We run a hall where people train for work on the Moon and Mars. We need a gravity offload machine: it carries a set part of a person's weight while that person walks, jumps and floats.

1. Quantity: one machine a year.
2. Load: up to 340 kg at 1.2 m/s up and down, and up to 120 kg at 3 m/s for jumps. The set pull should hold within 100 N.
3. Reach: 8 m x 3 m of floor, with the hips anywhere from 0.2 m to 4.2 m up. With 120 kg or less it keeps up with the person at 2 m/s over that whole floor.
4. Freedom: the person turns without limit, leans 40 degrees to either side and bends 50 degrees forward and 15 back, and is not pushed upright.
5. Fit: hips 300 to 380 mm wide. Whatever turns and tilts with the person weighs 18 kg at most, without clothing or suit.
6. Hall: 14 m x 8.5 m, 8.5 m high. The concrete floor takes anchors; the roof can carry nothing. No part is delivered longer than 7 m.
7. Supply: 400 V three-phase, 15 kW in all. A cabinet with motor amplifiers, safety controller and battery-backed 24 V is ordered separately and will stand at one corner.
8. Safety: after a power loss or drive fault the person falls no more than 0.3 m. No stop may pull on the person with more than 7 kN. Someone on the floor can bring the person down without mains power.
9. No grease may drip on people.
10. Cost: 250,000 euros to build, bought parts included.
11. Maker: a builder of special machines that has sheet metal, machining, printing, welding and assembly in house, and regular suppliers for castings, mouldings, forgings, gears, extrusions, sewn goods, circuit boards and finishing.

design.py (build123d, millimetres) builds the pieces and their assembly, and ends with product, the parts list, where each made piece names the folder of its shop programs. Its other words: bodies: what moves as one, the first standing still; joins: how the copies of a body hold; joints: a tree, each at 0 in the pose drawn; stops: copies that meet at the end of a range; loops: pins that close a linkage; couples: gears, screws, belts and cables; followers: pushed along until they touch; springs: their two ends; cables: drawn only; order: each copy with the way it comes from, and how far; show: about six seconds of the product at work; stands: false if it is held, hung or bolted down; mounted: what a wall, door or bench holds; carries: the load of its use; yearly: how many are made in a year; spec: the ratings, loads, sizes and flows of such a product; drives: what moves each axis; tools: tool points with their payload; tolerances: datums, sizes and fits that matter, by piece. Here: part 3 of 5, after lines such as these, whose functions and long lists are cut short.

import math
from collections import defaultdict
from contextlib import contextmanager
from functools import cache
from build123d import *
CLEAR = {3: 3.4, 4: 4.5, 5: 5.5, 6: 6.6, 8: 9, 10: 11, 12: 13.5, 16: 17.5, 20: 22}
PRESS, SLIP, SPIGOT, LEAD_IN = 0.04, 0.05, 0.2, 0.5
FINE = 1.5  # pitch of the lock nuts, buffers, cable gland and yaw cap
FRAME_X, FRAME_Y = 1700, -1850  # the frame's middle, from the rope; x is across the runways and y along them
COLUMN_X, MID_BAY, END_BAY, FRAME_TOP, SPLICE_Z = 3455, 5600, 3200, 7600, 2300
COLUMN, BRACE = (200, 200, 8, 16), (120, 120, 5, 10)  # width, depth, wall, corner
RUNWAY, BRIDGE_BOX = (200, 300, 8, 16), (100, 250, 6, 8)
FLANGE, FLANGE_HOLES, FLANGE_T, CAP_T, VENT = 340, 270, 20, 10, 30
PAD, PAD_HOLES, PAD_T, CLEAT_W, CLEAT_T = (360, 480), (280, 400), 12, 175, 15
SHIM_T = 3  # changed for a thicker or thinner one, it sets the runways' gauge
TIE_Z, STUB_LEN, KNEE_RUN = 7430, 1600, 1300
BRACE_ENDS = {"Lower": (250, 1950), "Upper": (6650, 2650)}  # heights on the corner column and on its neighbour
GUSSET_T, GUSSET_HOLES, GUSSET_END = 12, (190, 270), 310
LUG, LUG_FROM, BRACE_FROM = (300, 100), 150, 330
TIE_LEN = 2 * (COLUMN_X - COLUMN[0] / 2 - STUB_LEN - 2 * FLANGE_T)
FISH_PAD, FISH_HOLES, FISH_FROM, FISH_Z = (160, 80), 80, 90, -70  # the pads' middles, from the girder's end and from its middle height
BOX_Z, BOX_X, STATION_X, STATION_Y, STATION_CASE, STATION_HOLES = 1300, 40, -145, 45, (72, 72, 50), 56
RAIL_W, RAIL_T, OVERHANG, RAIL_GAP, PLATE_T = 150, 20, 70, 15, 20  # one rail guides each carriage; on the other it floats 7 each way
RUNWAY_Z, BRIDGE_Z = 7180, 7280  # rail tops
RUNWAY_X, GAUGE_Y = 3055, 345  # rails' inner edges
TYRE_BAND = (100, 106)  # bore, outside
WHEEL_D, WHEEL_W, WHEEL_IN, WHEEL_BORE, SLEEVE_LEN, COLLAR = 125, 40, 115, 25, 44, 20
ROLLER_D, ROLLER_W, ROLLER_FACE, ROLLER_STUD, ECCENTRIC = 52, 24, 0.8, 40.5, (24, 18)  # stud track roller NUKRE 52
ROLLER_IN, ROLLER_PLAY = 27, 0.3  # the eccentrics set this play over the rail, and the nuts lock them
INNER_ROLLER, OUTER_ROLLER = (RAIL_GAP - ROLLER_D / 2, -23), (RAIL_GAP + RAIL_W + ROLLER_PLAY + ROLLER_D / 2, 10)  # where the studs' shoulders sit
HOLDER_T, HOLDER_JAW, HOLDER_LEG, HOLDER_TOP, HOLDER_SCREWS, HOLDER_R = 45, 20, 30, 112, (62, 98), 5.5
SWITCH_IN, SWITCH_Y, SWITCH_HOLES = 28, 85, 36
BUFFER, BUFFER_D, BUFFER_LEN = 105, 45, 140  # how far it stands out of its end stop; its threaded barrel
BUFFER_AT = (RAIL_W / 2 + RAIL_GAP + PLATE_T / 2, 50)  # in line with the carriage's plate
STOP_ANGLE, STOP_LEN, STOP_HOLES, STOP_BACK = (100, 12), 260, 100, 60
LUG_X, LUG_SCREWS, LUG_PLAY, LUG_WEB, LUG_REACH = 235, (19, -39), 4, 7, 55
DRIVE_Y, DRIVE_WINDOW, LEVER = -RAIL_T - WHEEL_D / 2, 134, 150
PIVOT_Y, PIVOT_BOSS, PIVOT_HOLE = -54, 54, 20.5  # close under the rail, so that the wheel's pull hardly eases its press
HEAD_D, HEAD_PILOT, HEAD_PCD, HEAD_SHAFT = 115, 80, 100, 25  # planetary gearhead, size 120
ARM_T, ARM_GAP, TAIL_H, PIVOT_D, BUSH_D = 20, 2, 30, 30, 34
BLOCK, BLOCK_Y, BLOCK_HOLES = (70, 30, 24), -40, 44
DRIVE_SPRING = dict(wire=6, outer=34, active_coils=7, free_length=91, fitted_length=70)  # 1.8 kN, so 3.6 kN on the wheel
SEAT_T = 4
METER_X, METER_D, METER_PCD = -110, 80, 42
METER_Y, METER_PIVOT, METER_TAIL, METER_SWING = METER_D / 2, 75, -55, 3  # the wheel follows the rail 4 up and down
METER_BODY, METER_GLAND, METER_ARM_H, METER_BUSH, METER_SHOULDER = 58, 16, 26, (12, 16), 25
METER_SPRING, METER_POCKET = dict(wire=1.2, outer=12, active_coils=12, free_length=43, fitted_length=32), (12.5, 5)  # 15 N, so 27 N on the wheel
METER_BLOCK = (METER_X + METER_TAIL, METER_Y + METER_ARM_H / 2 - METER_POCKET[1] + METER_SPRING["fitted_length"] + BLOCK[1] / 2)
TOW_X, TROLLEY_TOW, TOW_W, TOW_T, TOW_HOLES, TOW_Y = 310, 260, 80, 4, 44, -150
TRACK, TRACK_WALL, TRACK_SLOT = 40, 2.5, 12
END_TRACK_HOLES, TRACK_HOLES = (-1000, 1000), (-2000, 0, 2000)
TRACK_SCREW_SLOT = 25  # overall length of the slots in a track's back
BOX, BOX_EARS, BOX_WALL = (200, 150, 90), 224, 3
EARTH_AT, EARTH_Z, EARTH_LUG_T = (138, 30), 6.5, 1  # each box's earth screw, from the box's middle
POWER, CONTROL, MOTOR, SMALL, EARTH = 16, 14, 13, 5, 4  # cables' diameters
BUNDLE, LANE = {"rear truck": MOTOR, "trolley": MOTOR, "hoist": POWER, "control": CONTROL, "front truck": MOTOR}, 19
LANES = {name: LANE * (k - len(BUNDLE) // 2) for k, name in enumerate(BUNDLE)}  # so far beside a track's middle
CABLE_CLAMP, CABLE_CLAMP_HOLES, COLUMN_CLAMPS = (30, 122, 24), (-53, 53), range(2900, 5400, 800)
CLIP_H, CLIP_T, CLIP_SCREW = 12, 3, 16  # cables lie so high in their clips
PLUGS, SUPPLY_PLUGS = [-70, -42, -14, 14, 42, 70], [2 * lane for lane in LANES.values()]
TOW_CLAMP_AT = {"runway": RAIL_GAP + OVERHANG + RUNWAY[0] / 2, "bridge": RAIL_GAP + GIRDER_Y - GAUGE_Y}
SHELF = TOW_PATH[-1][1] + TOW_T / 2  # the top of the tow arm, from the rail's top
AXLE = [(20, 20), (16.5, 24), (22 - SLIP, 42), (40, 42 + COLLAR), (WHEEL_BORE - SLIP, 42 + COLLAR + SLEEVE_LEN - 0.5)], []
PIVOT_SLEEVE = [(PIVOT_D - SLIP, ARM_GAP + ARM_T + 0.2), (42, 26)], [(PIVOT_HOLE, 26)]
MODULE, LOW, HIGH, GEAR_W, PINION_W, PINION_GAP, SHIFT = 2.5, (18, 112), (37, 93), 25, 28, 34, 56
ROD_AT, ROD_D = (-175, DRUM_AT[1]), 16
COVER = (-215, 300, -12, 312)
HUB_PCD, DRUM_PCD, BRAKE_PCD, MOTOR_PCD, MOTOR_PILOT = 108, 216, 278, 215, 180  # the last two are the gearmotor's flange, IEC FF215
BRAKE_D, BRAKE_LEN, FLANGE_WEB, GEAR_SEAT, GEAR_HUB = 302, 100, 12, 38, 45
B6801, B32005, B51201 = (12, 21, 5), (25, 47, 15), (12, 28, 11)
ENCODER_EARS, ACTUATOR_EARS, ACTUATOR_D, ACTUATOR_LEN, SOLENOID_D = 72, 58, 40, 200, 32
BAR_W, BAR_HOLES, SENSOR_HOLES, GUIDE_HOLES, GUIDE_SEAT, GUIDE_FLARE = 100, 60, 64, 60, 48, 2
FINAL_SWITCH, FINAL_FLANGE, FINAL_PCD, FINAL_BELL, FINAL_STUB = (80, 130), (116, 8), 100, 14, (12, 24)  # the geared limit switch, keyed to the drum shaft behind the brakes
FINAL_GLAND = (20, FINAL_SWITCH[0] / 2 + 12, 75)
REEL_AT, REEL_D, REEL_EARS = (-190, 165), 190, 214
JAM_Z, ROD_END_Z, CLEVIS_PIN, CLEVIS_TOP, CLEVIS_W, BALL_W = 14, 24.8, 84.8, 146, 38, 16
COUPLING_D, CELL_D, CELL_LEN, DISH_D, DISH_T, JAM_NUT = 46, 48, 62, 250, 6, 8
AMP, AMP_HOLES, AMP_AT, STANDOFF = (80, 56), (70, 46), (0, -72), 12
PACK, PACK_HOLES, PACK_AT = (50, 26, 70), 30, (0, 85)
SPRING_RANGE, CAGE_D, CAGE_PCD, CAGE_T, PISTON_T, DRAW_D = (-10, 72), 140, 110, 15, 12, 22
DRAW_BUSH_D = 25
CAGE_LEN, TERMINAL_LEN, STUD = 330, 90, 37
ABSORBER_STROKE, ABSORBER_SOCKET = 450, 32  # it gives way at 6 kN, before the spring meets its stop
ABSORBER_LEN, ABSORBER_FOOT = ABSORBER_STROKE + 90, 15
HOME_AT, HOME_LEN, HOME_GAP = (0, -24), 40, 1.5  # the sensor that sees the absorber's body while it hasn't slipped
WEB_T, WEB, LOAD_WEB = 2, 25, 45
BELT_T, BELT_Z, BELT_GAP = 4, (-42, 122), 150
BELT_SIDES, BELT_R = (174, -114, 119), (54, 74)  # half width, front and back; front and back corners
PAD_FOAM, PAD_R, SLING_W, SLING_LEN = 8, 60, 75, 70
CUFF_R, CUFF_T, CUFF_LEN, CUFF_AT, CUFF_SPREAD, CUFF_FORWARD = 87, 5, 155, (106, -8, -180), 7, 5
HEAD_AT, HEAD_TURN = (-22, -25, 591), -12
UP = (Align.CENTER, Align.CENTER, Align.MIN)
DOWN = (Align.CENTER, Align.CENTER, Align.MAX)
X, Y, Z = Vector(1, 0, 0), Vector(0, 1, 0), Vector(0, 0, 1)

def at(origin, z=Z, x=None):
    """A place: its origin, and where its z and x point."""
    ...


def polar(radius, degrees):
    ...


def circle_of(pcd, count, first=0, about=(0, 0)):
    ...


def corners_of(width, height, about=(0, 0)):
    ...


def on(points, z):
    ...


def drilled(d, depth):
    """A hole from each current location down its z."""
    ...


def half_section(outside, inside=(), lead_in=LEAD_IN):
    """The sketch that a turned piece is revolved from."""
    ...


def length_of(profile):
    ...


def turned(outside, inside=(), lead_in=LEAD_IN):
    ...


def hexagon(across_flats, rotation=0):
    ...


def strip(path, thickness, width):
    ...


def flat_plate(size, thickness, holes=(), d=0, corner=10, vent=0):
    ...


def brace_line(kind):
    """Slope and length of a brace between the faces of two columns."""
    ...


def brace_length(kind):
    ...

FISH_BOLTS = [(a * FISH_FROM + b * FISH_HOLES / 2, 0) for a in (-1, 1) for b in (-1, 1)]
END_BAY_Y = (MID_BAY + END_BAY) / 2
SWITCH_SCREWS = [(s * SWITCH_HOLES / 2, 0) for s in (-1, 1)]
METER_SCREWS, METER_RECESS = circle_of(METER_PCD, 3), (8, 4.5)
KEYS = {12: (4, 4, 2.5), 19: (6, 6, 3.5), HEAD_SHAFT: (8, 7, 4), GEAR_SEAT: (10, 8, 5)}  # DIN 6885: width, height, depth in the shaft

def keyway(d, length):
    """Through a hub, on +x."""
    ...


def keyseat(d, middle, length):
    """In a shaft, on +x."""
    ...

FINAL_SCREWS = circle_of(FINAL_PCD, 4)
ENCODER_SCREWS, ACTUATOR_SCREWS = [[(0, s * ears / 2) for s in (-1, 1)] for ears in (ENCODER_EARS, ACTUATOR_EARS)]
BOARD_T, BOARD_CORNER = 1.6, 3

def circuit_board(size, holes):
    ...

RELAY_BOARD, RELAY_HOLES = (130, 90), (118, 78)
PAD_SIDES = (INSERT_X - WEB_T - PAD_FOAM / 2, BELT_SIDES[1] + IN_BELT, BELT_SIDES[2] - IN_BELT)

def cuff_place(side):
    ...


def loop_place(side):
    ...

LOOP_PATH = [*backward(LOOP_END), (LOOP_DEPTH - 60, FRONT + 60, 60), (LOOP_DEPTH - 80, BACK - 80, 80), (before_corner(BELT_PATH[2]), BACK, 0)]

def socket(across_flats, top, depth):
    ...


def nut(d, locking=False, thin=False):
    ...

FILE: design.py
def lock_nut(d):
    return nut(d, locking=True)


def thin_nut(d):
    return nut(d, thin=True)


@cache
def washer(d):
    bore, outside, thick = {12: (13, 24, 2.5)}[d]
    return turned([(outside, thick)], [(bore, thick)], 0)


SHOULDER, SHOULDER_THREAD = 40, 16


def shoulder_screw(length):
    with BuildPart() as part:
        Cylinder(5, length + SHOULDER_THREAD, align=DOWN)
        Cylinder(6, length, align=DOWN)
        Cylinder(9, 8, align=UP)
        socket(6, 8, 5)
    return part.part


@cache
def set_screw(d, length):
    with BuildPart() as part:
        Cylinder(d / 2, length, align=DOWN)
        socket(d / 2, 0, d / 2)
    return part.part


@cache
def dowel(d, length):
    return turned([(d, length)], lead_in=0.1 * d)


@cache
def feather_key(d, length):
    """For a shaft of that diameter: along x, standing on z = 0."""
    with BuildPart() as part:
        with BuildSketch():
            SlotOverall(length, KEYS[d][0])
        extrude(amount=KEYS[d][1])
    return part.part


@cache
def inner_ring(bore, outside, width):
    return turned([(bore + 0.32 * (outside - bore), width)], [(bore, width)], 0.3)


@cache
def outer_ring(bore, outside, width):
    seal, race = bore + 0.32 * (outside - bore) + 0.6, outside - 0.32 * (outside - bore)
    with BuildPart() as part:
        revolve(half_section([(outside, width)], [(race, 0.3), (seal, width - 0.3), (race, width)], 0), Axis.Z)
        chamfer([e for e in part.edges().filter_by(GeomType.CIRCLE) if abs(e.radius - outside / 2) < 0.01], 0.3)
    return part.part


def make_thrust_shaft_washer():
    return turned([(B51201[1] - 0.5, 7)], [(B51201[0], 7)], 0.3)


def make_thrust_housing_washer():
    return turned([(B51201[1], B51201[2] - 7)], [(B51201[0] + 2, B51201[2] - 7)], 0.3)


def slotted_nut(d, outside, high):
    with BuildPart() as part:
        revolve(half_section([(outside, high)], [(d, high)], 0), Axis.Z)
        with PolarLocations(outside / 2, 4):
            Box(4, 5, high, align=UP, mode=Mode.SUBTRACT)
    return part.part


def make_shaft_nut():
    return slotted_nut(35, 52, 8)


def make_buffer_nut():
    return slotted_nut(BUFFER_D, 58, 10)


def make_grease_nipple():
    with BuildPart() as part:
        with BuildSketch():
            hexagon(9)
        extrude(amount=10)
        Cylinder(3, 5.5, align=DOWN)
        with Locations(at((0, 0, 6), X + Z)):
            Cylinder(2.4, 12, align=UP)
            with Locations((0, 0, 12)):
                Sphere(3.25)
    return part.part


PILLAR = 35


def make_board_pillar():
    with BuildPart() as part:
        with BuildSketch():
            hexagon(5.5)
        extrude(amount=PILLAR)
        Cylinder(1.5, 8, align=DOWN)
        with Locations((0, 0, PILLAR)):
            drilled(3, 9)
    return part.part


def make_board_spacer():
    with BuildPart() as part:
        with BuildSketch():
            hexagon(5.5)
            Circle(1.5, mode=Mode.SUBTRACT)
        extrude(amount=STANDOFF)
    return part.part


def stack(*steps):
    """Round steps (diameter, from, to) on the z axis."""
    for d, z0, z1 in steps:
        with Locations((0, 0, z0)):
            Cylinder(d / 2, z1 - z0, align=UP)


def hollow(d, z0, z1):
    with Locations((0, 0, z1)):
        drilled(d, z1 - z0)


def make_wheel_sleeve():
    return turned([(32, SLEEVE_LEN)], [(WHEEL_BORE, SLEEVE_LEN)])


def make_load_wheel():
    with BuildPart() as part:
        stack((WHEEL_D, 2, 2 + WHEEL_W))
        chamfer(part.edges().filter_by(GeomType.CIRCLE), 2)
        hollow(32.1, 0, SLEEVE_LEN)
        for z in (2, WHEEL_W - 8):
            with BuildSketch(Plane.XY.offset(z)):
                Circle(46)
                Circle(31, mode=Mode.SUBTRACT)
            extrude(amount=10, mode=Mode.SUBTRACT)
    return part.part


def make_roller_stud():
    end = -ROLLER_W - 2 * ROLLER_FACE
    with BuildPart() as part:
        stack((31, end, end + ROLLER_FACE), (28, end, 0), (31, -ROLLER_FACE, 0), (ECCENTRIC[0] - SLIP, 0, ECCENTRIC[1]), (20, ECCENTRIC[1], ROLLER_STUD))
        socket(10, ROLLER_STUD, 6)  # a key holds the eccentric while the nut is tightened
    return part.part


def make_guide_roller():
    with BuildPart() as part:
        stack((ROLLER_D, -ROLLER_FACE - ROLLER_W, -ROLLER_FACE))
        chamfer(part.edges().filter_by(GeomType.CIRCLE), 1)
        hollow(28.1, -ROLLER_FACE - ROLLER_W, 0)
    return part.part


def make_buffer():
    with BuildPart() as part:
        stack((BUFFER_D, -BUFFER_LEN, 0), (58, 0, 15))
        hollow(16.1, -BUFFER, 15)
    return part.part


def make_buffer_rod():
    with BuildPart() as part:
        stack((16, -25, BUFFER - 15), (35, BUFFER - 15, BUFFER))
        fillet(part.edges().sort_by(Axis.Z)[-1], 3)
    return part.part


SWITCH_T = 25


def make_limit_switch():
    return flat_plate((2 * SWITCH_IN, 40), SWITCH_T, SWITCH_SCREWS, CLEAR[5], corner=4)


def make_final_limit_switch():
    square, long = FINAL_SWITCH
    with BuildPart() as part:
        with BuildSketch():
            RectangleRounded(square, square, 10)
        extrude(amount=long)
        fillet(part.edges().group_by(Axis.Z)[-1], 5)
        stack((FINAL_FLANGE[0], 0, FINAL_FLANGE[1]))
        with Locations(at(FINAL_GLAND, Y)):
            Cylinder(9, 12, align=DOWN)
        hollow(60, 0, FINAL_BELL)  # over the shaft's nut
        hollow(24.1, 0, FINAL_BELL + 30.1)
        with Locations(*on(FINAL_SCREWS, FINAL_FLANGE[1])):
            drilled(CLEAR[6], FINAL_FLANGE[1])
    return part.part


def make_final_limit_hub():
    return keyed_sleeve([(24, 30)], FINAL_STUB[0])


def servo_case(square, z0, z1, way):
    """A servo motor's square stator housing from z0 to z1, with its encoder cover beyond and its plug on +x."""
    with BuildSketch(Plane.XY.offset(z0)) as sketch:
        Rectangle(square, square)
        chamfer(sketch.vertices(), square / 8)
    extrude(sketch.sketch, amount=z1 - z0)
    stack((0.8 * square, *sorted((z1, z1 + 35 * way))))
    with Locations(at((square / 2, 0, z1 - 25 * way), X)):
        Cylinder(14, 25, align=UP)


TRAVEL_MOTOR_END, HOIST_MOTOR_END, HOIST_MOTOR_SQUARE = -310, 480, 155


def make_travel_gearmotor():
    with BuildPart() as part:
        stack((HEAD_D, -110, 0), (HEAD_PILOT - SLIP, 0, 5))
        servo_case(HEAD_D, -110, TRAVEL_MOTOR_END, -1)
        hollow(35.1, -20, 5)
        with Locations(*on(circle_of(HEAD_PCD, 4, 45), 0)):
            drilled(10, 20)
    return part.part


def make_travel_output():
    with BuildPart() as part:
        stack((35, -20, 22), (HEAD_SHAFT - 0.02, 22, 61))
        extrude(keyseat(HEAD_SHAFT, 42, 32), amount=KEYS[HEAD_SHAFT][1])
        hollow(10, 39, 61)
    return part.part


def make_drive_tyre():
    return turned([(WHEEL_D, WHEEL_W)], [(TYRE_BAND[1], WHEEL_W)], 1)


def make_tyre_band():
    return turned([(TYRE_BAND[1], WHEEL_W)], [(TYRE_BAND[0] - 2 * PRESS, WHEEL_W)])


def make_pivot_bush():
    return turned([(42, ARM_GAP), (BUSH_D + 2 * PRESS, ARM_GAP + ARM_T)], [(PIVOT_D + 2 * PRESS, ARM_GAP + ARM_T)], 0.3)  # pressing it in closes the bore to size


def make_encoder_bush():
    length = METER_SHOULDER - 0.2
    return turned([(22, ARM_GAP), (METER_BUSH[1] + PRESS, length)], [(METER_BUSH[0] + 2 * PRESS, length)], 0.3)


def make_travel_encoder():
    with BuildPart() as part:
        stack((METER_BODY, 0, 45), (14, -METER_GLAND, 0))
        hollow(10.1, 30, 45)
        with Locations(*[at(p, -Z) for p in on(METER_SCREWS, 0)]):
            drilled(4, 14)
    return part.part


def make_measuring_wheel():
    with BuildPart() as part:
        stack((10, 30, 48), (METER_D, 48, 60))
    return part.part


TETHER_T = 0.5


def make_drum_encoder():
    """It rides on the shaft, and a spring strip keeps its case from turning."""
    with BuildPart() as part:
        Box(12, ENCODER_EARS + 10, TETHER_T, align=UP)
        Box(12, 62, 20, align=UP)
        Box(12, 62 - 2 * TETHER_T, 16, align=UP, mode=Mode.SUBTRACT)
        stack((58, 4, 45))
        hollow(20.1, 0, 45)
        with Locations(*on(ENCODER_SCREWS, TETHER_T)):
            drilled(CLEAR[4], TETHER_T)
    return part.part


SET_SCREW_Z = 50


def make_encoder_sleeve():
    with BuildPart() as part:
        revolve(half_section([(20, 45.2), (24, 55)], [(12, 55)], 0), Axis.Z)
        with Locations(at((12, 0, SET_SCREW_Z), X)):
            drilled(4, 12)
    return part.part


MOTOR_FLANGE = (190, 190, 22)

def make_hoist_gearmotor():
    with BuildPart() as part:
        Box(*MOTOR_FLANGE, align=UP)
        fillet(part.edges().filter_by(Axis.Z), 12)
        stack((MOTOR_PILOT - SLIP, -2.5, 0), (135, MOTOR_FLANGE[2], 150))
        servo_case(HOIST_MOTOR_SQUARE, 150, HOIST_MOTOR_END, 1)
        with Locations(at((0, HOIST_MOTOR_SQUARE / 2 + 16, 260), X)):
            Torus(17.5, 5)  # lifting eye
        hollow(45.1, -2.5, 60)
        hollow(50.1, 39.9, 50.1)
        with Locations(*on(circle_of(MOTOR_PCD, 4, 45), MOTOR_FLANGE[2])):
            drilled(CLEAR[12], MOTOR_FLANGE[2])
    return part.part


def keyed_sleeve(outside, bore):
    with BuildPart() as part:
        revolve(half_section(outside, [(bore, outside[-1][1])]), Axis.Z)
        keyway(bore, outside[-1][1])
    return part.part


def make_hoist_output():
    return keyed_sleeve([(45, 43), (50, 53), (45, 63)], 19)


def make_brake():
    with BuildPart() as part:
        stack((BRAKE_D, 0, 12), (BRAKE_D - 6, 12, 32), (BRAKE_D, 32, BRAKE_LEN))
        hollow(60.2, 0, BRAKE_LEN)
        hollow(70, 0, 5)
        hollow(70, BRAKE_LEN - 5, BRAKE_LEN)
        with Locations(*on(circle_of(BRAKE_PCD, 6), BRAKE_LEN)):
            drilled(CLEAR[10], BRAKE_LEN)
        with Locations(*on(FINAL_SCREWS, BRAKE_LEN)):
            drilled(6, 15)
    return part.part


def make_brake_hub():
    return keyed_sleeve([(60, BRAKE_LEN)], GEAR_SEAT)


def make_shift_lock():
    with BuildPart() as part:
        with BuildSketch():
            hexagon(17)
        extrude(amount=10)
        stack((12, -16, 0), (SOLENOID_D, 10, 60))
        hollow(6.1, -16, 14)
        hollow(14.1, 14, 44)
    return part.part


def make_shift_lock_pin():
    with BuildPart() as part:
        stack((6, COVER[0] - ROD_AT[0] + 5.7, 14), (14, 14, 40))
    return part.part


def make_shift_actuator():
    with BuildPart() as part:
        add(flat_plate((ACTUATOR_D + 4, ACTUATOR_EARS + 14), 8, ACTUATOR_SCREWS, CLEAR[5]))
        stack((ACTUATOR_D, 8, ACTUATOR_LEN))
        hollow(25.2, 0, SHIFT + 62)
    return part.part


def make_shift_actuator_rod():
    with BuildPart() as part:
        stack((25, 0, 60), (8, -12, 0))
    return part.part


def make_angle_sensor():
    return flat_plate((80, 80), 50, corners_of(SENSOR_HOLES, SENSOR_HOLES), CLEAR[5], corner=8, vent=50)


def make_cable_reel():
    with BuildPart() as part:
        with BuildSketch():
            SlotCenterToCenter(REEL_EARS, 24, rotation=90)
            with Locations((0, REEL_EARS / 2), (0, -REEL_EARS / 2)):
                Circle(CLEAR[6] / 2, mode=Mode.SUBTRACT)
        extrude(amount=6)
        stack((REEL_D, 6, 76), (70, 76, 96))
    return part.part


LID_HOLES = (BOX[0] - 16, BOX[1] - 16)


def terminal_box(plugs, d, glands=()):
    """Die-cast, with two ears, a terminal strip, posts for a board, a row of sockets and glands on each long side, and small glands in its ends."""
    long, wide, high = BOX
    with BuildPart() as part:
        with BuildSketch():
            RectangleRounded(long, wide, 8)
        extrude(amount=high)
        with BuildSketch(Plane.XY.offset(BOX_WALL)):
            Rectangle(long - 2 * BOX_WALL, wide - 2 * BOX_WALL)
            with Locations(*corners_of(*LID_HOLES)):
                Rectangle(14, 14, mode=Mode.SUBTRACT)
        extrude(amount=high, mode=Mode.SUBTRACT)
        with BuildSketch():
            SlotCenterToCenter(BOX_EARS, 24)
            with Locations((BOX_EARS / 2, 0), (-BOX_EARS / 2, 0)):
                Circle(CLEAR[6] / 2, mode=Mode.SUBTRACT)
        extrude(amount=BOX_WALL)
        with Locations((long / 2 - 18, 0, BOX_WALL)):
            Box(20, 100, 35, align=UP)
        with Locations(*on(corners_of(*RELAY_HOLES), BOX_WALL)):
            Cylinder(3.5, 10, align=UP)
        with Locations(*on(corners_of(*RELAY_HOLES), BOX_WALL + 10)):
            drilled(3, 9)
        with Locations(*on(corners_of(*LID_HOLES), high)):
            drilled(4, 12)
        with Locations(*[at((x, s * wide / 2, high / 2), Y * s) for x in plugs for s in (-1, 1)]):
            Cylinder(d / 2, 15, align=UP)
        with Locations(at((long / 2, EARTH_AT[1], EARTH_Z), X), *[at((-long / 2, y, STATION_CASE[2] / 2), -X) for y in glands]):
            Cylinder(6, 8, align=UP)
    return part.part


def make_junction_box():
    return terminal_box(PLUGS, 22)


def make_supply_box():
    return terminal_box(SUPPLY_PLUGS, 26, (-STATION_Y, STATION_Y))


def make_bus_node():
    with BuildPart() as part:
        add(circuit_board(RELAY_BOARD, RELAY_HOLES))
        Box(100, 66, 22, align=UP)
    return part.part


def make_earth_lug():
    with BuildPart() as part:
        with BuildSketch():
            Circle(6)
            Rectangle(14, 5, align=(Align.MAX, Align.CENTER))
            Circle(3.2, mode=Mode.SUBTRACT)
        extrude(amount=EARTH_LUG_T)
        with Locations(at((-8, 0, 3), -X)):
            Cylinder(2.8, 10, align=UP)
    return part.part


@cache
def cable_clip(d):
    """The cable runs along x."""
    with BuildPart() as part:
        with BuildSketch():
            with Locations((0, CLIP_SCREW / 2)):
                RectangleRounded(14, CLIP_SCREW + 11, 3)
            with Locations((0, CLIP_SCREW)):
                Circle(CLEAR[5] / 2, mode=Mode.SUBTRACT)
        extrude(amount=CLIP_T)
        with BuildSketch(Plane.YZ):
            Rectangle(6, CLIP_H, align=(Align.CENTER, Align.MIN))
            with Locations((0, CLIP_H)):
                Circle(d / 2 + 2)
                Circle(d / 2, mode=Mode.SUBTRACT)
        extrude(amount=4, both=True)
    return part.part


CLAMP_SCREWS = [(0, y) for y in CABLE_CLAMP_HOLES]


def make_cable_clamp():
    with BuildPart() as part:
        Box(*CABLE_CLAMP, align=UP)
        for name, d in BUNDLE.items():
            with Locations(at((0, LANES[name], CLIP_H), X)):
                Cylinder(d / 2, CABLE_CLAMP[0], mode=Mode.SUBTRACT)
        with Locations(*on(CLAMP_SCREWS, CABLE_CLAMP[2])):
            drilled(CLEAR[6], CABLE_CLAMP[2])
    return part.part


def make_box_lid():
    return flat_plate(BOX[:2], 4, corners_of(*LID_HOLES), CLEAR[4], corner=8)


STATION_SCREWS = [(s * STATION_HOLES / 2, 0) for s in (-1, 1)]


def make_stop_station():
    return flat_plate(STATION_CASE[:2], STATION_CASE[2], STATION_SCREWS, CLEAR[6], corner=8)


def make_rescue_station():
    return make_stop_station()


def make_rescue_key():
    with BuildPart() as part:
        stack((28, 0, 12))
        with Locations(at((0, 0, 22), X)):
            Cylinder(12, 3)
    return part.part


def make_stop_button():
    with BuildPart() as part:
        stack((22, 0, 14), (40, 14, 26))
        fillet(part.edges().sort_by(Axis.Z)[-1], 7)
    return part.part


def festoon_track(length, holes):
    """Along x, hanging from z = 0. The round hole in its middle locates it; the other screws pass through slots."""
    with BuildPart() as part:
        with BuildSketch(Plane.YZ):
            with Locations((0, -TRACK / 2)):
                Rectangle(TRACK, TRACK)
                Rectangle(TRACK - 2 * TRACK_WALL, TRACK - 2 * TRACK_WALL, mode=Mode.SUBTRACT)
                Rectangle(TRACK_SLOT, TRACK, align=(Align.CENTER, Align.MAX), mode=Mode.SUBTRACT)
        extrude(amount=length / 2, both=True)
        drilled(CLEAR[6], TRACK_WALL)
        with BuildSketch():
            with Locations(*[(x, 0) for x in holes if x != 0]):
                SlotOverall(TRACK_SCREW_SLOT, CLEAR[6])
        extrude(amount=-TRACK_WALL, mode=Mode.SUBTRACT)
    return part.part


RUNWAY_TRACK, BRIDGE_TRACK = 11700, 5800
RUNWAY_TRACK_SCREWS = [*TRACK_HOLES, *[s * END_BAY_Y + y for s in (-1, 1) for y in END_TRACK_HOLES]]
SADDLE_Z, SADDLE_R, SADDLE_W = -160, 5 * POWER, 100


def make_runway_track():
    return festoon_track(RUNWAY_TRACK, RUNWAY_TRACK_SCREWS)


def make_bridge_track():
    return festoon_track(BRIDGE_TRACK, TRACK_HOLES)


def make_cable_carrier():
    with BuildPart() as part:
        with BuildSketch(Plane.XZ):
            with Locations((0, -TRACK / 2 - 0.1)):
                SlotCenterToCenter(46, TRACK - 2 * TRACK_WALL - 0.2)
        extrude(amount=TRACK / 2 - TRACK_WALL - 0.1, both=True)
        Box(100, 14, 14, mode=Mode.SUBTRACT)  # between its wheels, the track's screws pass
        with Locations((0, 0, -25)):
            Box(40, 6, 25, align=DOWN)
        with BuildSketch(Plane.YZ):  # the cables pass through this frame
            with Locations((0, -66)):
                Rectangle(SADDLE_W + 6, 38)
                Rectangle(SADDLE_W, 32, mode=Mode.SUBTRACT)
        extrude(amount=15, both=True)
        with BuildSketch(Plane.XZ):
            with Locations((0, SADDLE_Z)):
                Circle(SADDLE_R)
                Circle(SADDLE_R - 3, mode=Mode.SUBTRACT)
                Rectangle(2 * SADDLE_R, SADDLE_R, align=(Align.CENTER, Align.MAX), mode=Mode.SUBTRACT)
        extrude(amount=SADDLE_W / 2, both=True)
    return part.part


def make_festoon_end_clamp():
    return make_cable_carrier()


# ================================================================ bought: the line
def make_rope_terminal():
    with BuildPart() as part:
        with BuildSketch():
            hexagon(24)
        extrude(amount=12)
        stack((16, -STUD, 0), (16, 12, TERMINAL_LEN))
    return part.part


ABSORBER_BORE = (30, 50 + ABSORBER_STROKE)


def make_energy_absorber():
    with BuildPart() as part:
        stack((60, ABSORBER_FOOT, ABSORBER_LEN - 25))
        with BuildSketch(Plane.XY.offset(ABSORBER_LEN)):
            hexagon(30)
        extrude(amount=-25)
        hollow(40, *ABSORBER_BORE)
        hollow(20.1, 0, ABSORBER_BORE[0])
        hollow(16, ABSORBER_LEN - ABSORBER_SOCKET, ABSORBER_LEN)
    return part.part


def make_absorber_rod():
    piston = ABSORBER_BORE[0] + ABSORBER_STROKE
    with BuildPart() as part:
        with BuildSketch():
            hexagon(24)
        extrude(amount=12)
        stack((16, -STUD, 0), (20, 12, piston), (39.9, piston, ABSORBER_BORE[1]))
    return part.part


def make_absorber_sensor():
    return turned([(8, HOME_LEN)])


GLAND_ENDS = (-8, 22)


def make_cable_gland():
    with BuildPart() as part:
        with BuildSketch():
            hexagon(15)
        extrude(amount=16)
        stack((12, GLAND_ENDS[0], 0), (14, 16, GLAND_ENDS[1]))
        fillet(part.edges().sort_by(Axis.Z)[-1], 3)
        hollow(SMALL, *GLAND_ENDS)
    return part.part


def make_draw_bush():
    return turned([(DRAW_BUSH_D + 2 * PRESS, CAGE_T)], [(DRAW_D + 2 * PRESS, CAGE_T)], 0.3)  # pressing it in closes the bore to size


def make_load_cell():
    with BuildPart() as part:
        revolve(half_section([(CELL_D, CELL_LEN)], lead_in=2), Axis.Z)
        with Locations(at((0, 0, 0), -Z), at((0, 0, CELL_LEN))):
            drilled(16, 25)
        with Locations(at((CELL_D / 2 - 2, 0, CELL_LEN / 2), X)):
            Cylinder(6, 14, align=UP)
    return part.part


def make_line_tilt_sensor():
    with BuildPart() as part:
        Box(*PACK, align=DOWN)
        fillet(part.edges().filter_by(Axis.Z), 4)
        with Locations(*[(s * PACK_HOLES / 2, 0, 0) for s in (-1, 1)]):
            drilled(4, 10)
    return part.part


def make_rod_end():
    """About its ball, whose bore lies along x."""
    shank = ROD_END_Z - CLEVIS_PIN
    with BuildPart() as part:
        with BuildSketch(Plane.YZ):
            Circle(16)
            Rectangle(17, 26, align=(Align.CENTER, Align.MAX))
        extrude(amount=6, both=True)
        with Locations(at((0, 0, 0), X)):
            Cylinder(9, BALL_W)
            Cylinder(6.05, BALL_W, mode=Mode.SUBTRACT)
        stack((19, shank + 8, -22), (22, shank, shank + 8))
        hollow(12, shank, shank + 26)
    return part.part


def ovals(rows):
    """Sections (z, middle y, half width, half depth) to loft through."""
    return [Face(Wire([Edge.make_ellipse(deep, wide, Plane((0, y, z), x_dir=Y, z_dir=Z))])) for z, y, wide, deep in rows]


def slabs(rows):
    """Sections (z, middle y, width, depth, corner) to loft through."""
    faces = []
    for z, y, wide, deep, corner in rows:
        face = Face.make_rect(wide, deep, Plane((0, y, z)))
        faces.append(face.fillet_2d(corner, face.vertices()))
    return faces


def rings(rows):
    """Round sections (x, y, z, radius), square to the line through them."""
    points = [Vector(row[:3]) for row in rows]
    ways = [points[min(k + 1, len(rows) - 1)] - points[max(k - 1, 0)] for k in range(len(rows))]
    return [Face(Wire.make_circle(row[3], Plane(point, x_dir=way.cross(Y).cross(way), z_dir=way))) for row, point, way in zip(rows, points, ways)]


SHELL = [(-95, 8, 88, 106), (-60, 4, 96, 118), (-20, 0, 100, 124), (15, 0, 100, 124), (45, 2, 96, 118), (75, 4, 86, 105), (98, 6, 71, 87), (111, 8, 53, 66), (117, 8, 34, 44)]
SKULL = [(-100, 4, 66, 86), (-40, 4, 72, 90), (10, 4, 74, 92), (55, 4, 65, 82), (85, 4, 43, 58), (95, 4, 26, 38)]
FACE_Y, CAGE_AXIS, WIRE, CUP_FRONT = -38, -30, 3.2, 78
CLIP_X, CLIP_Y, CLIP_Z = (-24, 24), -123, 4.5
CAGE_PROFILE = [(102, 2), (100, -85), (66, -180)]
CAGE_RINGS = [(0.0, 72), (0.11, 72), (0.33, 72), (0.52, 72), (0.68, 68), (0.84, 56), (1.0, 30)]  # how far down the profile, and half the sweep
CAGE_BARS = [(10, 0.33), (28, 1.0), (46, 0.84), (66, 0.68)]  # angle from the front, and how far down
CROWN_W, CROWN_RISE, BROW_RIBS, HELMET_VENTS = 76, 4, (8, 24, 38), [(0, 62), (0, 84)]
SHELL_SEAM, EAR_AT, EAR_HOLE, EAR_RIM, CLIP_DEPTH = -4, (8, -52), (44, 30), 8, 30
TEMPLE, TEMPLE_PAD = (100, -35, -36), (6, 42)
TEMPLE_CLIPS = [at((s * TEMPLE[0], *TEMPLE[1:]), s * X, -Y) for s in (-1, 1)]
STRAP_STUDS = [at((s * 93, 53, -8), (s, 0.4, 0)) for s in (-1, 1)]
CLIP_SCREWS = [at((x, CLIP_Y - CLIP_DEPTH / 2, CLIP_Z + 9), -Y) for x in CLIP_X]
CAGE_RIM, CHIN_LOOP = [(68, 0.66), (54, 0.84), (27, 1.0)], [(-13, 0.83), (0, 0.95), (13, 0.83)]  # three points of each wire, as for the bars


def make_helmet():
    with BuildPart() as part:
        loft(ovals([(z + CROWN_RISE, y, wide + CROWN_RISE, deep + CROWN_RISE) for z, y, wide, deep in SHELL[3:]]))  # the raised middle of the crown
        Box(CROWN_W, 300, 300, mode=Mode.INTERSECT)
        loft(ovals(SHELL))
        for z in BROW_RIBS:
            with BuildSketch(Plane.XY.offset(z)):
                Ellipse(105 - z / 9, 131 - z / 7)
                split(bisect_by=Plane.XZ.offset(-SHELL_SEAM))
            extrude(amount=9)
        with BuildPart(mode=Mode.SUBTRACT):  # the seam between front and rear shell
            with Locations((0, SHELL_SEAM, EAR_AT[1])):
                Box(300, 2, 300, align=UP)
            loft(ovals([(z - 1.5, y, wide - 1.5, deep - 1.5) for z, y, wide, deep in SHELL]), mode=Mode.SUBTRACT)
        with BuildSketch(Plane.YZ):  # ear guards, and the pads of the cage's side clips
            with Locations(EAR_AT):
                SlotOverall(*[size + 2 * EAR_RIM for size in EAR_HOLE], rotation=90)
            with Locations(TEMPLE[1:]):
                Rectangle(*TEMPLE_PAD)
        extrude(amount=TEMPLE[0], both=True)
        with Locations(*STRAP_STUDS):
            Cylinder(7, 8, align=DOWN)
        loft(ovals([(z, y, wide + 3, deep + 3) for z, y, wide, deep in [(-110, *SKULL[2][1:]), (-40, *SKULL[2][1:]), *SKULL[2:]]]), mode=Mode.SUBTRACT)
        with BuildSketch(Plane.YZ):
            Polygon((-140, 0), (-140, -100), (FACE_Y + 14, -100), (FACE_Y, -60), (FACE_Y - 12, 0), align=None)
            with Locations(EAR_AT):
                SlotOverall(*EAR_HOLE, rotation=90)
        extrude(amount=120, both=True, mode=Mode.SUBTRACT)
        with BuildSketch(Plane.XY.offset(70)):  # vents beside the crown
            with Locations(*corners_of(CROWN_W + 22, 80, (0, 4))):
                SlotOverall(38, 9, rotation=90)
        extrude(amount=60, mode=Mode.SUBTRACT)
        with BuildSketch(Plane.XZ.offset(90)):  # vents over the brow
            with Locations(*HELMET_VENTS):
                SlotOverall(48, 7)
        extrude(amount=50, mode=Mode.SUBTRACT)
        with Locations(*[(x, CLIP_Y, CLIP_Z) for x in CLIP_X]):
            Box(14, CLIP_DEPTH, 16, align=UP)
    return part.part


def make_temple_clip():
    """It reaches forward over the edge of the cage."""
    foot, high = TEMPLE_PAD
    with BuildPart() as part:
        Box(foot, high - 10, 4, align=UP)
        with BuildSketch(Plane.XY.offset(4)):
            with Locations((-foot / 2, 0)):
                RectangleRounded(32, high, 5, align=(Align.MIN, Align.CENTER))
        extrude(amount=2.5)
    return part.part


def make_helmet_screw():
    with BuildPart() as part:
        Cylinder(5, 2.5, align=UP)
        fillet(part.edges().sort_by(Axis.Z)[-1], 2)
        with Locations((0, 0, 1.5)):
            Box(10, 1.2, 1, align=UP, mode=Mode.SUBTRACT)
    return part.part


def make_face_cage():
    profile = Edge.make_three_point_arc(*[(r, 0, z) for r, z in CAGE_PROFILE])
    wires = []
    for down, half in CAGE_RINGS:
        point = profile @ min(max(down, 0.01), 0.99)
        wires.append(Edge.make_circle(point.X + 0.6 * WIRE, Plane((0, 0, point.Z)), -90 - half, -90 + half))
    wires += [profile.trim(0, min(down + 0.02, 1)).rotate(Axis.Z, -90 + s * angle) for angle, down in CAGE_BARS for s in (-1, 1)]
    for points, s in ((CAGE_RIM, -1), (CAGE_RIM, 1), (CHIN_LOOP, 1)):  # these lie outside the rings
        wires.append(Edge.make_three_point_arc(*[(profile @ down + X * 1.3 * WIRE).rotate(Axis.Z, -90 + s * angle) for angle, down in points]))
    rods = [Solid.sweep(Face(Wire.make_circle(WIRE / 2, Plane(wire @ 0, z_dir=wire % 0))), wire) for wire in wires]
    with BuildPart() as part:
        add(rods)
        with Locations(*[(x, CLIP_Y - CAGE_AXIS - 9, CLIP_Z) for x in CLIP_X]):
            Box(10, 8, 6, align=DOWN)
        with Locations((0, -CUP_FRONT, -154)):
            Box(40, 8, 8, align=(Align.CENTER, Align.MAX, Align.CENTER))
    return part.part


def make_chin_cup():
    with BuildPart() as part:
        with BuildSketch(Plane.XZ.rotated((0, 0, -132))):
            Polygon((84, -134), (74, -134), (58, -170), (66, -170), align=None)
        revolve(axis=Axis.Z, revolution_arc=84)
        with Locations((0, -CUP_FRONT, -154)):
            Box(30, 8, 8, align=(Align.CENTER, Align.MIN, Align.CENTER))
    return part.part


WAIST = (2 * PAD_SIDES[0] - PAD_FOAM, PAD_SIDES[2] - PAD_SIDES[1] - PAD_FOAM, PAD_R - PAD_FOAM / 2)  # as the belt draws it in
WAIST_Y, HEM, COLLAR_Z = sum(BELT_SIDES[1:]) / 2, -62, 455
TRUNK = [(BELT_Z[1], WAIST_Y, 328, 215, 64), (180, 3, 338, 212, 75), (250, 4, 366, 214, 88), (320, 8, 392, 200, 88), (385, 14, 396, 156, 70), (432, 18, 340, 112, 50), (COLLAR_Z, 18, 150, 96, 44)]
SLEEVE = [(130, 16, 372, 54), (215, 14, 386, 56), (300, 8, 398, 50), (360, 0, 420, 47), (384, -6, 462, 44), (388, -10, 496, 42)]
FOREARMS = {-1: [(376, -16, 548, 35), (358, -24, 600, 30), (344, -32, 650, 25), (338, -36, 690, 37), (334, -38, 730, 38), (332, -38, 752, 24)],
            1: [(394, -14, 530, 36), (404, -20, 564, 31), (416, -28, 598, 25), (427, -32, 630, 34), (436, -34, 660, 35), (439, -34, 678, 24)]}
FINGERS = {-1: [((356, -38, 725), (380, -40, 806)), ((312, -38, 725), (292, -40, 824))], 1: [((420, -34, 658), (410, -36, 742)), ((446, -34, 652), (486, -36, 682))]}
LEG = [(62, 125), (80, 60), (CUFF_R - CUFF_T / 2, 0), (CUFF_R - CUFF_T / 2, -CUFF_LEN), (72, -240), (66, -330), (66, -440), (68, -622)]  # radius and height on the cuff's axis
PELVIS = [(HEM, WAIST_Y, 322, 206, 72), (-115, 2, 326, 190, 84), (-162, 0, 250, 130, 60)]


def handed(rows, side):
    return [(side * x, *rest) for x, *rest in rows]


def make_dummy_trunk():
    with BuildPart() as part:
        extrude(slabs([(BELT_Z[1], WAIST_Y, *WAIST)])[0], amount=BELT_Z[1] - HEM, dir=-Z)
        loft(slabs(TRUNK))
        split(bisect_by=Plane.XY.offset(COLLAR_Z - 1), keep=Keep.BOTTOM)
        for side in (-1, 1):
            loft(rings(handed(SLEEVE, side)))
    return part.part


def make_dummy_legs():
    with BuildPart() as leg:
        with BuildSketch(Plane.XZ):
            with BuildLine():
                Spline(*LEG[:3])
                Line(*LEG[2:4])
                Spline(*LEG[3:])
                Polyline(LEG[-1], (0, LEG[-1][1]), (0, LEG[0][1]), LEG[0])
            make_face()
        revolve(axis=Axis.Z)
    loop = strip(LOOP_PATH, WEB_T, LOAD_WEB)
    with BuildPart() as part:
        for side in (-1, 1):
            add(leg.part.moved(cuff_place(side)))
        split(bisect_by=Plane.XY.offset(HEM - 2), keep=Keep.BOTTOM)
        loft(slabs(PELVIS))
        for side in (-1, 1):
            add(loop.moved(loop_place(side)), mode=Mode.SUBTRACT)
    return part.part


def dummy_arm(side):
    elbow = rings(handed([SLEEVE[-2], (*SLEEVE[-1][:3], 38)], side))[-1]
    with BuildPart() as part:
        extrude(elbow, amount=6)
        loft([elbow.moved(Pos(elbow.normal_at() * 6)), *rings(handed(FOREARMS[side], side))])
        for root, tip in FINGERS[side]:
            loft(rings(handed([(*root, 11), (*tip, 8)], side)))
    return part.part


def make_dummy_left_arm():
    return dummy_arm(1)


def make_dummy_right_arm():
    return dummy_arm(-1)


def make_dummy_head():
    with BuildPart() as part:
        loft(ovals(SKULL))
        loft(ovals([(COLLAR_Z - 1 - HEAD_AT[2], 6, 50, 72), (-125, 2, 65, 85), SKULL[0]]))
    return part.part


def make_dummy_shoe():
    with BuildPart() as part:
        loft(ovals([(0, 8, 32, 36), (-55, 8, 29, 34), (-110, 4, 30, 40)]))
        loft(ovals([(-82, 8, 37, 52), (-102, 4, 41, 70), (-130, -14, 45, 90), (-165, -50, 49, 84), (-196, -86, 48, 60), (-212, -106, 34, 36)]))
    return part.part


# ================================================================ how it goes together: every copy's place, body and step
PLACES, BODIES, JOINS, STEPS = defaultdict(list), defaultdict(list, frame=[]), [], [[]]
JOINTS, COUPLES, LOOPS, STOPS, FOLLOWERS, SPRINGS, CABLES = [], [], [], [], [], [], []


def numbers(vector):
    return [round(v, 4) + 0.0 for v in vector]


def spot(place, point=(0, 0, 0)):
    return numbers((place * Pos(*point)).position)


def heading(place, way=Z):
    return numbers((place * Pos(*way)).position - place.position)


def copy_of(piece, place, body):
    PLACES[piece].append(place)
    BODIES[body].append(f"{piece}-{len(PLACES[piece])}")
    return BODIES[body][-1]


def put(piece, places, body, way=Z, travel=60, join=None, to=None, **how):
    """One step: copies of a piece come in from that side of their own, and are joined to another if need be."""
    many = isinstance(places, list)
    places = places if many else [places]
    names = [copy_of(piece, place, body) for place in places]
    STEPS[-1].append({"put": names, **(how or {"from": heading(places[0], way), "travel": travel})})
    JOINS.extend([name, other, join] for name in names for other in (to if isinstance(to, list) else [to]) if join)
    return names if many else names[0]


def put_unit(parts, place, way=Z, travel=60, **how):
    """One step for the parts (piece, body, and a place of its own if it has one) of a bought unit."""
    names = [copy_of(piece, own[0] if own else place, body) for piece, body, *own in parts]
    STEPS[-1].append({"put": names, **(how or {"from": heading(place, way), "travel": travel})})
    return names


@contextmanager
def aside(name, way, travel, *before):
    """What is put within is built on the bench, and comes in as one; other moves may lead to that last one."""
    STEPS.append([])
    yield
    steps = STEPS.pop()
    way_in = {"path": [numbers(move) for move in (way * travel, *before)]} if before else {"from": numbers(way), "travel": travel}
    STEPS[-1] += [{"group": name, "steps": steps}, {"put": ["@" + name], **way_in}]


def screws(d, length, place, points, z, body, way=1, kind="Cap screw"):
    """Screws whose heads bear at that height of a place, from above it or (way -1) from below."""
    return put(f"{kind} M{d}x{length}", [place * at((x, y, z), Z * way) for x, y in points], body, travel=length + 10)


def bolts(length, place, points, low, high):
    screws(20, length, place, points, high, "frame", kind="Hex bolt")
    put("Nut M20", [place * at((x, y, low), -Z) for x, y in points], "frame", travel=40)


def bearing(name, place, inner, outer, shaft=None, housing=None, travel=40):
    rings_ = put_unit([(name + " inner ring", inner), (name + " outer ring", outer)], place, travel=travel)
    JOINS.extend([ring, seat, "press"] for ring, seat in zip(rings_, (shaft, housing)) if seat)
    return rings_


def joint(name, kind, on_body, moves, place, axis=Z, **more):
    JOINTS.append({"name": name, "type": kind, "on": on_body, "moves": moves, "at": spot(place), "axis": heading(place, axis), **more})


def rolls_on(name, body, place, travel, tyre, track):
    joint(name, "hinge", body, name, place)
    COUPLES.append({"follows": name, "drive": travel, "between": [track, tyre], "friction": True})


# ---------------------------------------------------------------- frame
SITE = Rot(0, 0, 90)  # the wearer faces across the runways
ACROSS, ALONG = Vector(heading(SITE, X)), Vector(heading(SITE, Y))
FRAME, BRIDGE = SITE * Pos(FRAME_X, FRAME_Y, 0), SITE * Pos(FRAME_X, 0, 0)
COLUMN_Y = [-MID_BAY / 2 - END_BAY, -MID_BAY / 2, MID_BAY / 2, MID_BAY / 2 + END_BAY]
RAILS, BUFFERS, BOXES, SUPPLY_COLUMN = {}, {}, {}, (1, 0)


def junction_box(name, place, body):
    BOXES[name] = place
    put("Supply box" if name == "supply" else "Junction box", place, body)
    screws(6, 10, place, [(s * BOX_EARS / 2, 0) for s in (-1, 1)], BOX_WALL, body)
    STEPS[-1][-1]["travel"] = BOX[2] + 20
    put("Earth lug", place * Pos(*EARTH_AT), body)  # on a spot that is left bare
    screws(6, 10, place, [EARTH_AT], EARTH_LUG_T, body)
    z, posts = BOX_WALL + 10, corners_of(*RELAY_HOLES)
    if name == "trolley":
        put("Brake board", place * Pos(0, 0, z), body, travel=100)
        put("Board pillar", [place * Pos(x, y, z + BOARD_T) for x, y in posts], body, travel=100)
        z += BOARD_T + PILLAR
    if name != "supply":
        put("Bus node", place * Pos(0, 0, z), body, travel=100)
        screws(3, 8, place, posts, z + BOARD_T, body)
    put("Box lid", place * Pos(0, 0, BOX[2]), body)
    screws(4, 12, place, corners_of(*LID_HOLES), BOX[2] + 4, body)


def gusset_place(side, k, kind):
    """On column k, where its brace's line meets the column's face; z toward the outside of the frame or, turned over, the inside."""
    toward, own = (1, -1)[k % 2], k in (1, 2)
    rising = math.copysign(1, BRACE_ENDS[kind][not own] - BRACE_ENDS[kind][own])
    origin = (side * (COLUMN_X - BRACE[0] / 2 - 1.5 * GUSSET_T), COLUMN_Y[k] + toward * COLUMN[1] / 2, BRACE_ENDS[kind][own])
    return FRAME * at(origin, X * toward * rising, Y * toward) * Pos(0, 0, -GUSSET_T / 2)


def column(side, k):
    foot = FRAME * Pos(side * COLUMN_X, COLUMN_Y[k], 0)
    inward, weld = -X * side, dict(body="frame", join="weld")
    gusset_way = dict(way=X, travel=40)
    with aside(f"column foot {side} {k}", Z, 300):
        lower = put("Lower column", foot * Pos(0, 0, FLANGE_T), "frame")
        put("Base plate", foot, way=-Z, to=lower, **weld)
        put("Flange", foot * Pos(0, 0, SPLICE_Z - FLANGE_T), to=lower, **weld)
        put("Lower gusset", gusset_place(side, k, "Lower"), to=lower, **gusset_way, **weld)
        if (side, k) == SUPPLY_COLUMN:
            put("Box plate", SUPPLY * Pos(0, 0, -GUSSET_T), to=lower, **weld)
    with aside(f"column head {side} {k}", Z, 300):
        upper = put("Cable column" if (side, k) == SUPPLY_COLUMN else "Upper column", foot * Pos(0, 0, SPLICE_Z + FLANGE_T), "frame")
        put("Flange", foot * Pos(0, 0, SPLICE_Z), way=-Z, to=upper, **weld)
        put("Column cap", foot * Pos(0, 0, FRAME_TOP - CAP_T), to=upper, **weld)
        put("Upper gusset", gusset_place(side, k, "Upper"), to=upper, **gusset_way, **weld)
        face = inward * COLUMN[0] / 2
        put("Runway pad", foot * at(face + Z * (RUNWAY_Z - RAIL_T - RUNWAY[1] / 2), inward, Y), to=upper, **weld)
        if k in (0, 3):
            stub = put("Tie stub", foot * at(face + Z * TIE_Z, inward, Y), to=upper, **weld)
            put("Flange", foot * at(face + inward * STUB_LEN + Z * TIE_Z, inward, Y), to=stub, **weld)
            middle = face + inward * KNEE_RUN / 2 + Z * (TIE_Z - COLUMN[0] / 2 - KNEE_RUN / 2)
            put("Knee brace", foot * at(middle, inward + Z, inward - Z), way=X, to=[upper, stub], **weld)
    bolts(70, foot, corners_of(FLANGE_HOLES, FLANGE_HOLES), SPLICE_Z - FLANGE_T, SPLICE_Z + FLANGE_T)


def brace(side, k, kind):
    """From the corner column k to its neighbour; its own z points out of the frame."""
    start = gusset_place(side, k, kind)
    slope, length = brace_line(kind)
    line = at(Vector(spot(start, (0, 0, GUSSET_T / 2))) + ACROSS * side * GUSSET_T / 2, ACROSS * side, heading(start, (*polar(1, slope), 0)))
    with aside(f"{kind.lower()} brace {side} {k}", ACROSS * side, 300):
        tube = put(kind + " brace", line * at(((length - brace_length(kind)) / 2, 0, GUSSET_T + BRACE[0] / 2), X, Y), "frame")
        put("Brace lug", [line * Pos(length * end, 0) * Rot(0, 0, 180 * end) * Pos(LUG_FROM + LUG[0] / 2, 0) for end in (0, 1)], "frame", -Z, join="weld", to=tube)
    bolts(50, line, [(x, 0) for s in GUSSET_HOLES for x in (s, length - s)], -GUSSET_T, GUSSET_T)


def runway(side, bay):
    kind, span = ("End", END_BAY) if bay else ("Middle", MID_BAY)
    middle = FRAME * Pos(side * (RUNWAY_X + OVERHANG + RUNWAY[0] / 2), bay * END_BAY_Y, RUNWAY_Z - RAIL_T - RUNWAY[1] / 2)
    outer = middle * at(X * side * RUNWAY[0] / 2, X * side, Y)
    inner = middle * at((-side * RUNWAY[0] / 2, 0, FISH_Z), -X * side, Y)
    cleats = [outer * Rot(0, 0, turn) * Pos((PAD[0] - CLEAT_W - span) / 2, 0) for turn in (0, 180)]
    put("Runway shim", [place * Pos(0, 0, CLEAT_T) for place in cleats], "frame", -Z)
    with aside(f"runway {side} {bay}", -ACROSS * side, 300):
        beam = put(kind + " girder", middle * at((0, 0, 0), Y, -X), "frame")
        top = FRAME * Pos(side * (RUNWAY_X + RAIL_W / 2), bay * END_BAY_Y, RUNWAY_Z) * Rot(0, 0, 180 * (bay < 0))
        RAILS[side, bay] = put(kind + " rail", top, "frame", join="weld", to=beam)
        put("Runway cleat", cleats, "frame", join="weld", to=beam)
        put("Fishplate pad", [inner * Pos(end * (span / 2 - FISH_FROM), 0) for end in (-1, 1) if end != bay], "frame", join="weld", to=beam)
    screws(20, 55, outer, corners_of(span - PAD_HOLES[0], PAD_HOLES[1]), 0, "frame", -1, "Hex bolt")
    put("Nut M20", [outer * Pos(x, y, CLEAT_T + SHIM_T + PAD_T) for x, y in corners_of(span - PAD_HOLES[0], PAD_HOLES[1])], "frame", travel=40)
    if bay >= 0:
        splice = inner * Pos(-span / 2, 0, FLANGE_T)
        put("Fishplate", splice, "frame")
        screws(16, 30, splice, FISH_BOLTS, GUSSET_T, "frame", kind="Hex bolt")


def end_stop(key, place, body, hand):
    put("End stop", place, body)
    screws(16, 30, place, [(s * STOP_HOLES / 2, STOP_BACK) for s in (-1, 1)], STOP_ANGLE[1], body, kind="Hex bolt")
    buffer = place * at((hand * BUFFER_AT[0], 0, BUFFER_AT[1]), -Y)
    _, BUFFERS[key] = put_unit([("Buffer", body), ("Buffer rod", body)], buffer, travel=BUFFER_LEN + 10)
    put("Buffer nut", buffer * at((0, 0, -STOP_ANGLE[1]), -Z), body, travel=BUFFER_LEN)


SUPPLY = FRAME * at((COLUMN_X - COLUMN[0] / 2 - GUSSET_T, COLUMN_Y[0], BOX_Z), -X, -Y)


def build_frame():
    for side in (-1, 1):
        for k in range(4):
            column(side, k)
        for k in (0, 3):
            for kind in BRACE_ENDS:
                brace(side, k, kind)
        for bay in (-1, 0, 1):
            runway(side, bay)
    for k in (0, 3):
        middle = FRAME * Pos(0, COLUMN_Y[k], TIE_Z)
        ends = [middle * at(X * s * TIE_LEN / 2, X * s, Y) for s in (-1, 1)]
        with aside(f"end tie {k}", Z, 400):
            tie = put("End tie", middle * at(-X * TIE_LEN / 2, X, Y), "frame")
            for end in ends:
                put("Flange", end, "frame", join="weld", to=tie)
        for end in ends:
            bolts(70, end, corners_of(FLANGE_HOLES, FLANGE_HOLES), 0, 2 * FLANGE_T)
    junction_box("supply", SUPPLY * Pos(BOX_X, 0), "frame")
    for case, knob, y in (("Stop station", "Stop button", STATION_Y), ("Rescue station", "Rescue key", -STATION_Y)):
        station = SUPPLY * Pos(STATION_X, y)
        put_unit([(case, "frame"), (knob, "frame", station * Pos(0, 0, STATION_CASE[2]))], station)
        screws(6, 60, station, STATION_SCREWS, STATION_CASE[2], "frame")


# ---------------------------------------------------------------- running gear, the same on bridge and trolley
PLATES, TRUCKS, MOTORS, CARRIERS = {}, {}, {}, {}

def travel_drive(name, truck, body, travel, track):
    arm, wheel = name + " arm", name + " drive wheel"
    axis = truck * Pos(0, DRIVE_Y, ARM_GAP)
    pivot = truck * Pos(-LEVER, PIVOT_Y)
    block = truck * Pos(LEVER, BLOCK_Y)
    put("Spring block", block, body)
    screws(8, 40, block, [(s * BLOCK_HOLES / 2, 0) for s in (-1, 1)], BLOCK[2], body)
    with aside(arm, heading(truck), 80):
        lever = put("Swing arm", axis, arm)
        put("Pivot bush", pivot, arm, -Z, join="press", to=lever)
    put("Pivot sleeve", pivot, body)
    screws(20, 70, pivot, [(0, 0)], -PLATE_T, body, -1, "Hex bolt")
    put("Lock nut M20", pivot * Pos(0, 0, length_of(PIVOT_SLEEVE)), body)
    MOTORS[name] = put_unit([("Travel gearmotor", arm), ("Travel output", wheel)], axis, -Z, 150)
    screws(10, 35, axis, circle_of(HEAD_PCD, 4, 45), ARM_T, arm)
    with aside(wheel, heading(truck), 80):
        hub = put("Drive hub", axis * Pos(0, 0, 22), wheel)
        band, tyre = put_unit([("Tyre band", wheel), ("Drive tyre", wheel)], axis * Pos(0, 0, 32), -Z)
        JOINS.append([band, hub, "press"])
    put("Wheel washer", axis * Pos(0, 0, 62), wheel)
    screws(10, 20, axis, [(0, 0)], 66, wheel, kind="Button screw")
    tail = axis * at((LEVER, -TAIL_H / 2, ARM_T / 2), -Y, X)
    length = DRIVE_SPRING["fitted_length"]
    put("Spring seat", tail, arm)
    spring = put("Drive spring", tail * Pos(0, 0, SEAT_T), body)
    put("Spring seat", tail * at((0, 0, length + 2 * SEAT_T), -Z), body, -Z)
    put("Thin nut M8", block * at((0, -BLOCK[1] / 2, BLOCK[2] / 2), -Y, X), body, Y)  # it locks the spring's screw
    screws(8, 150, tail, [(0, 0)], length + 2 * SEAT_T, body, kind="Hex bolt")  # it still holds by 8 when the spring is slack
    joint(arm, "hinge", body, arm, pivot, range=[-1, 1])
    FOLLOWERS.append({"joint": arm, "between": [tyre, track], "toward": 1})
    SPRINGS.append({"copy": spring, "from": [body, spot(tail, (0, 0, SEAT_T + length))], "to": [arm, spot(tail, (0, 0, SEAT_T))]})
    rolls_on(wheel, arm, axis, travel, tyre, track)


def travel_encoder(name, truck, body, track):
    arm, wheel = name + " encoder arm", name + " measuring wheel"
    axis, pivot, block = truck * Pos(METER_X, METER_Y, ARM_GAP), truck * Pos(METER_X + METER_PIVOT, METER_Y), truck * Pos(*METER_BLOCK)
    with aside(arm, heading(truck), 80):
        lever = put("Encoder arm", axis, arm)
        put("Encoder bush", pivot, arm, -Z, join="press", to=lever)
        _, tyre = put_unit([("Travel encoder", arm), ("Measuring wheel", wheel)], axis * Pos(0, 0, ARM_T))
        screws(4, 25, axis, METER_SCREWS, METER_RECESS[1], arm, -1)
    put("Encoder pivot", pivot * Pos(0, 0, METER_SHOULDER), body)
    pocket = axis * at((METER_TAIL, METER_ARM_H / 2 - METER_POCKET[1], ARM_T / 2), Y, X)
    spring = put("Encoder spring", pocket, body)
    put("Spring block", block, body, Y)
    screws(8, 40, block, [(s * BLOCK_HOLES / 2, 0) for s in (-1, 1)], BLOCK[2], body)
    put("Hex bolt M8x40", block * at((0, BLOCK[1] / 2, BLOCK[2] / 2), Y, X), body)  # its end centres the spring
    joint(arm, "hinge", body, arm, pivot, range=[-METER_SWING, METER_SWING])
    FOLLOWERS.append({"joint": arm, "between": [tyre, track], "toward": 1})
    SPRINGS.append({"copy": spring, "from": [body, spot(pocket, (0, 0, METER_SPRING["fitted_length"]))], "to": [arm, spot(pocket)]})
    rolls_on(wheel, arm, axis, body, tyre, track)


def guides(name, half, body, track):
    """At each end of one side a pair of steel rollers straddles the rail: 2.5 kN at peak drive, 10 kN in a buffer stop with the trolley at one end."""
    for k, s in enumerate((-1, 1), 1):
        end = TRUCKS[name] * at((s * (half - ROLLER_IN), 0, 0), -X, Z)
        for piece, edge, seat, way in (("Guide bracket", "inner", INNER_ROLLER, -Y), ("Guide arm", "outer", OUTER_ROLLER, Y)):
            stud, roller = end * at((*seat, 0), way, X), f"{name} {edge} roller {k}"
            with aside(roller, heading(stud), 250):
                put(piece, end, body)
                _, ring = put_unit([("Roller stud", body), ("Guide roller", roller)], stud, path=[heading(stud, move) for move in (-Z * (ROLLER_STUD + 1), X * 60)])
                put(f"Nut M20x{FINE}", stud * Pos(0, 0, HOLDER_JAW), body)
            if edge == "inner":
                rolls_on(roller, body, stud * Pos(0, 0, -ROLLER_W / 2), body, ring, track)
            else:
                joint(roller, "hinge", body, roller, stud * Pos(0, 0, -ROLLER_W / 2))
        screws(12, 70, TRUCKS[name], [(s * (half - ROLLER_IN), y) for y in HOLDER_SCREWS], HOLDER_LEG, body)


def carriage(name, piece, truck, half, body, track, driven, limits=False, tow=None):
    plate = PLATES[name] = put(piece, truck, body)
    TRUCKS[name] = truck
    for k, s in enumerate((-1, 1), 1):
        axle, wheel = truck * Pos(s * (half - WHEEL_IN), WHEEL_D / 2), f"{name} wheel {k}"
        put("Wheel axle", axle * Pos(0, 0, -AXLE[0][2][1]), body)
        put("Lock nut M20", axle * at((0, 0, -PLATE_T), -Z), body)
        _, tyre = put_unit([("Wheel sleeve", body), ("Load wheel", wheel)], axle * Pos(0, 0, COLLAR))
        put("Wheel washer", axle * Pos(0, 0, COLLAR + SLEEVE_LEN), body)
        screws(10, 20, axle, [(0, 0)], COLLAR + SLEEVE_LEN + 4, body, kind="Button screw")
        rolls_on(wheel, body, axle, body, tyre, track)
        put("Drop lug", truck * at((s * LUG_X + PLATE_T / 2, 0, 0), -X, Z), body, X)
        screws(10, 35, truck, [(s * LUG_X, y) for y in LUG_SCREWS], -PLATE_T, body, -1)
        if limits:
            switch = truck * at((s * (half - SWITCH_IN), SWITCH_Y, -PLATE_T), -Z, X)
            put("Limit switch", switch, body)
            screws(5, 40, switch, SWITCH_SCREWS, SWITCH_T, body)
    if driven:
        travel_drive(name, truck, body, body, track)
        travel_encoder(name, truck, body, track)
    if tow is not None:
        put("Tow arm", truck * at((tow, 0, 0), -X, Z), body, X)
        screws(8, 20, truck, [(tow + s * TOW_HOLES / 2, TOW_Y) for s in (-1, 1)], TOW_T, body)
        clamp = truck * at((tow, SHELF, TOW_CLAMP_AT["runway" if body == "bridge" else "bridge"]), Y, -X)
        put("Cable clamp", clamp, body)
        screws(6, 40, clamp, CLAMP_SCREWS, CABLE_CLAMP[2], body)
        put("Lock nut M6", [clamp * at(point, -Z) for point in on(CLAMP_SCREWS, -TOW_T)], body)
    return plate


def festoon(name, track, place, holes, body, travel, tow, anchor, count, way_in, forward=X):
    CARRIERS[name] = []
    with aside(name + " festoon", *way_in):
        rail_ = put(track, place, body)
        for k in range(count, 0, -1):
            share, carrier = k / (count + 1), f"{name} carrier {k}"
            x = round(anchor + (tow - anchor) * share)
            put("Cable carrier", place * Pos(x, 0), carrier, X, (RUNWAY_TRACK if body == "frame" else BRIDGE_TRACK) / 2 + 100 - x)
            joint(carrier, "slide", body, carrier, place * Pos(x, 0, -TRACK / 2), forward, range=[round(share * end, 1) for end in RANGES[travel]])
            COUPLES.append({"follows": carrier, "drive": travel, "ratio": share, "cable": True})
            CARRIERS[name].insert(0, (carrier, place * Pos(x, 0, SADDLE_Z)))
        put("Festoon end clamp", place * Pos(anchor, 0), body, X, 150, join="clamp", to=rail_)
        CARRIERS[name].insert(0, (body, place * Pos(anchor, 0, SADDLE_Z)))
    screws(6, 10, place, [(x, 0) for x in holes], -TRACK_WALL, body, -1, "Button screw")
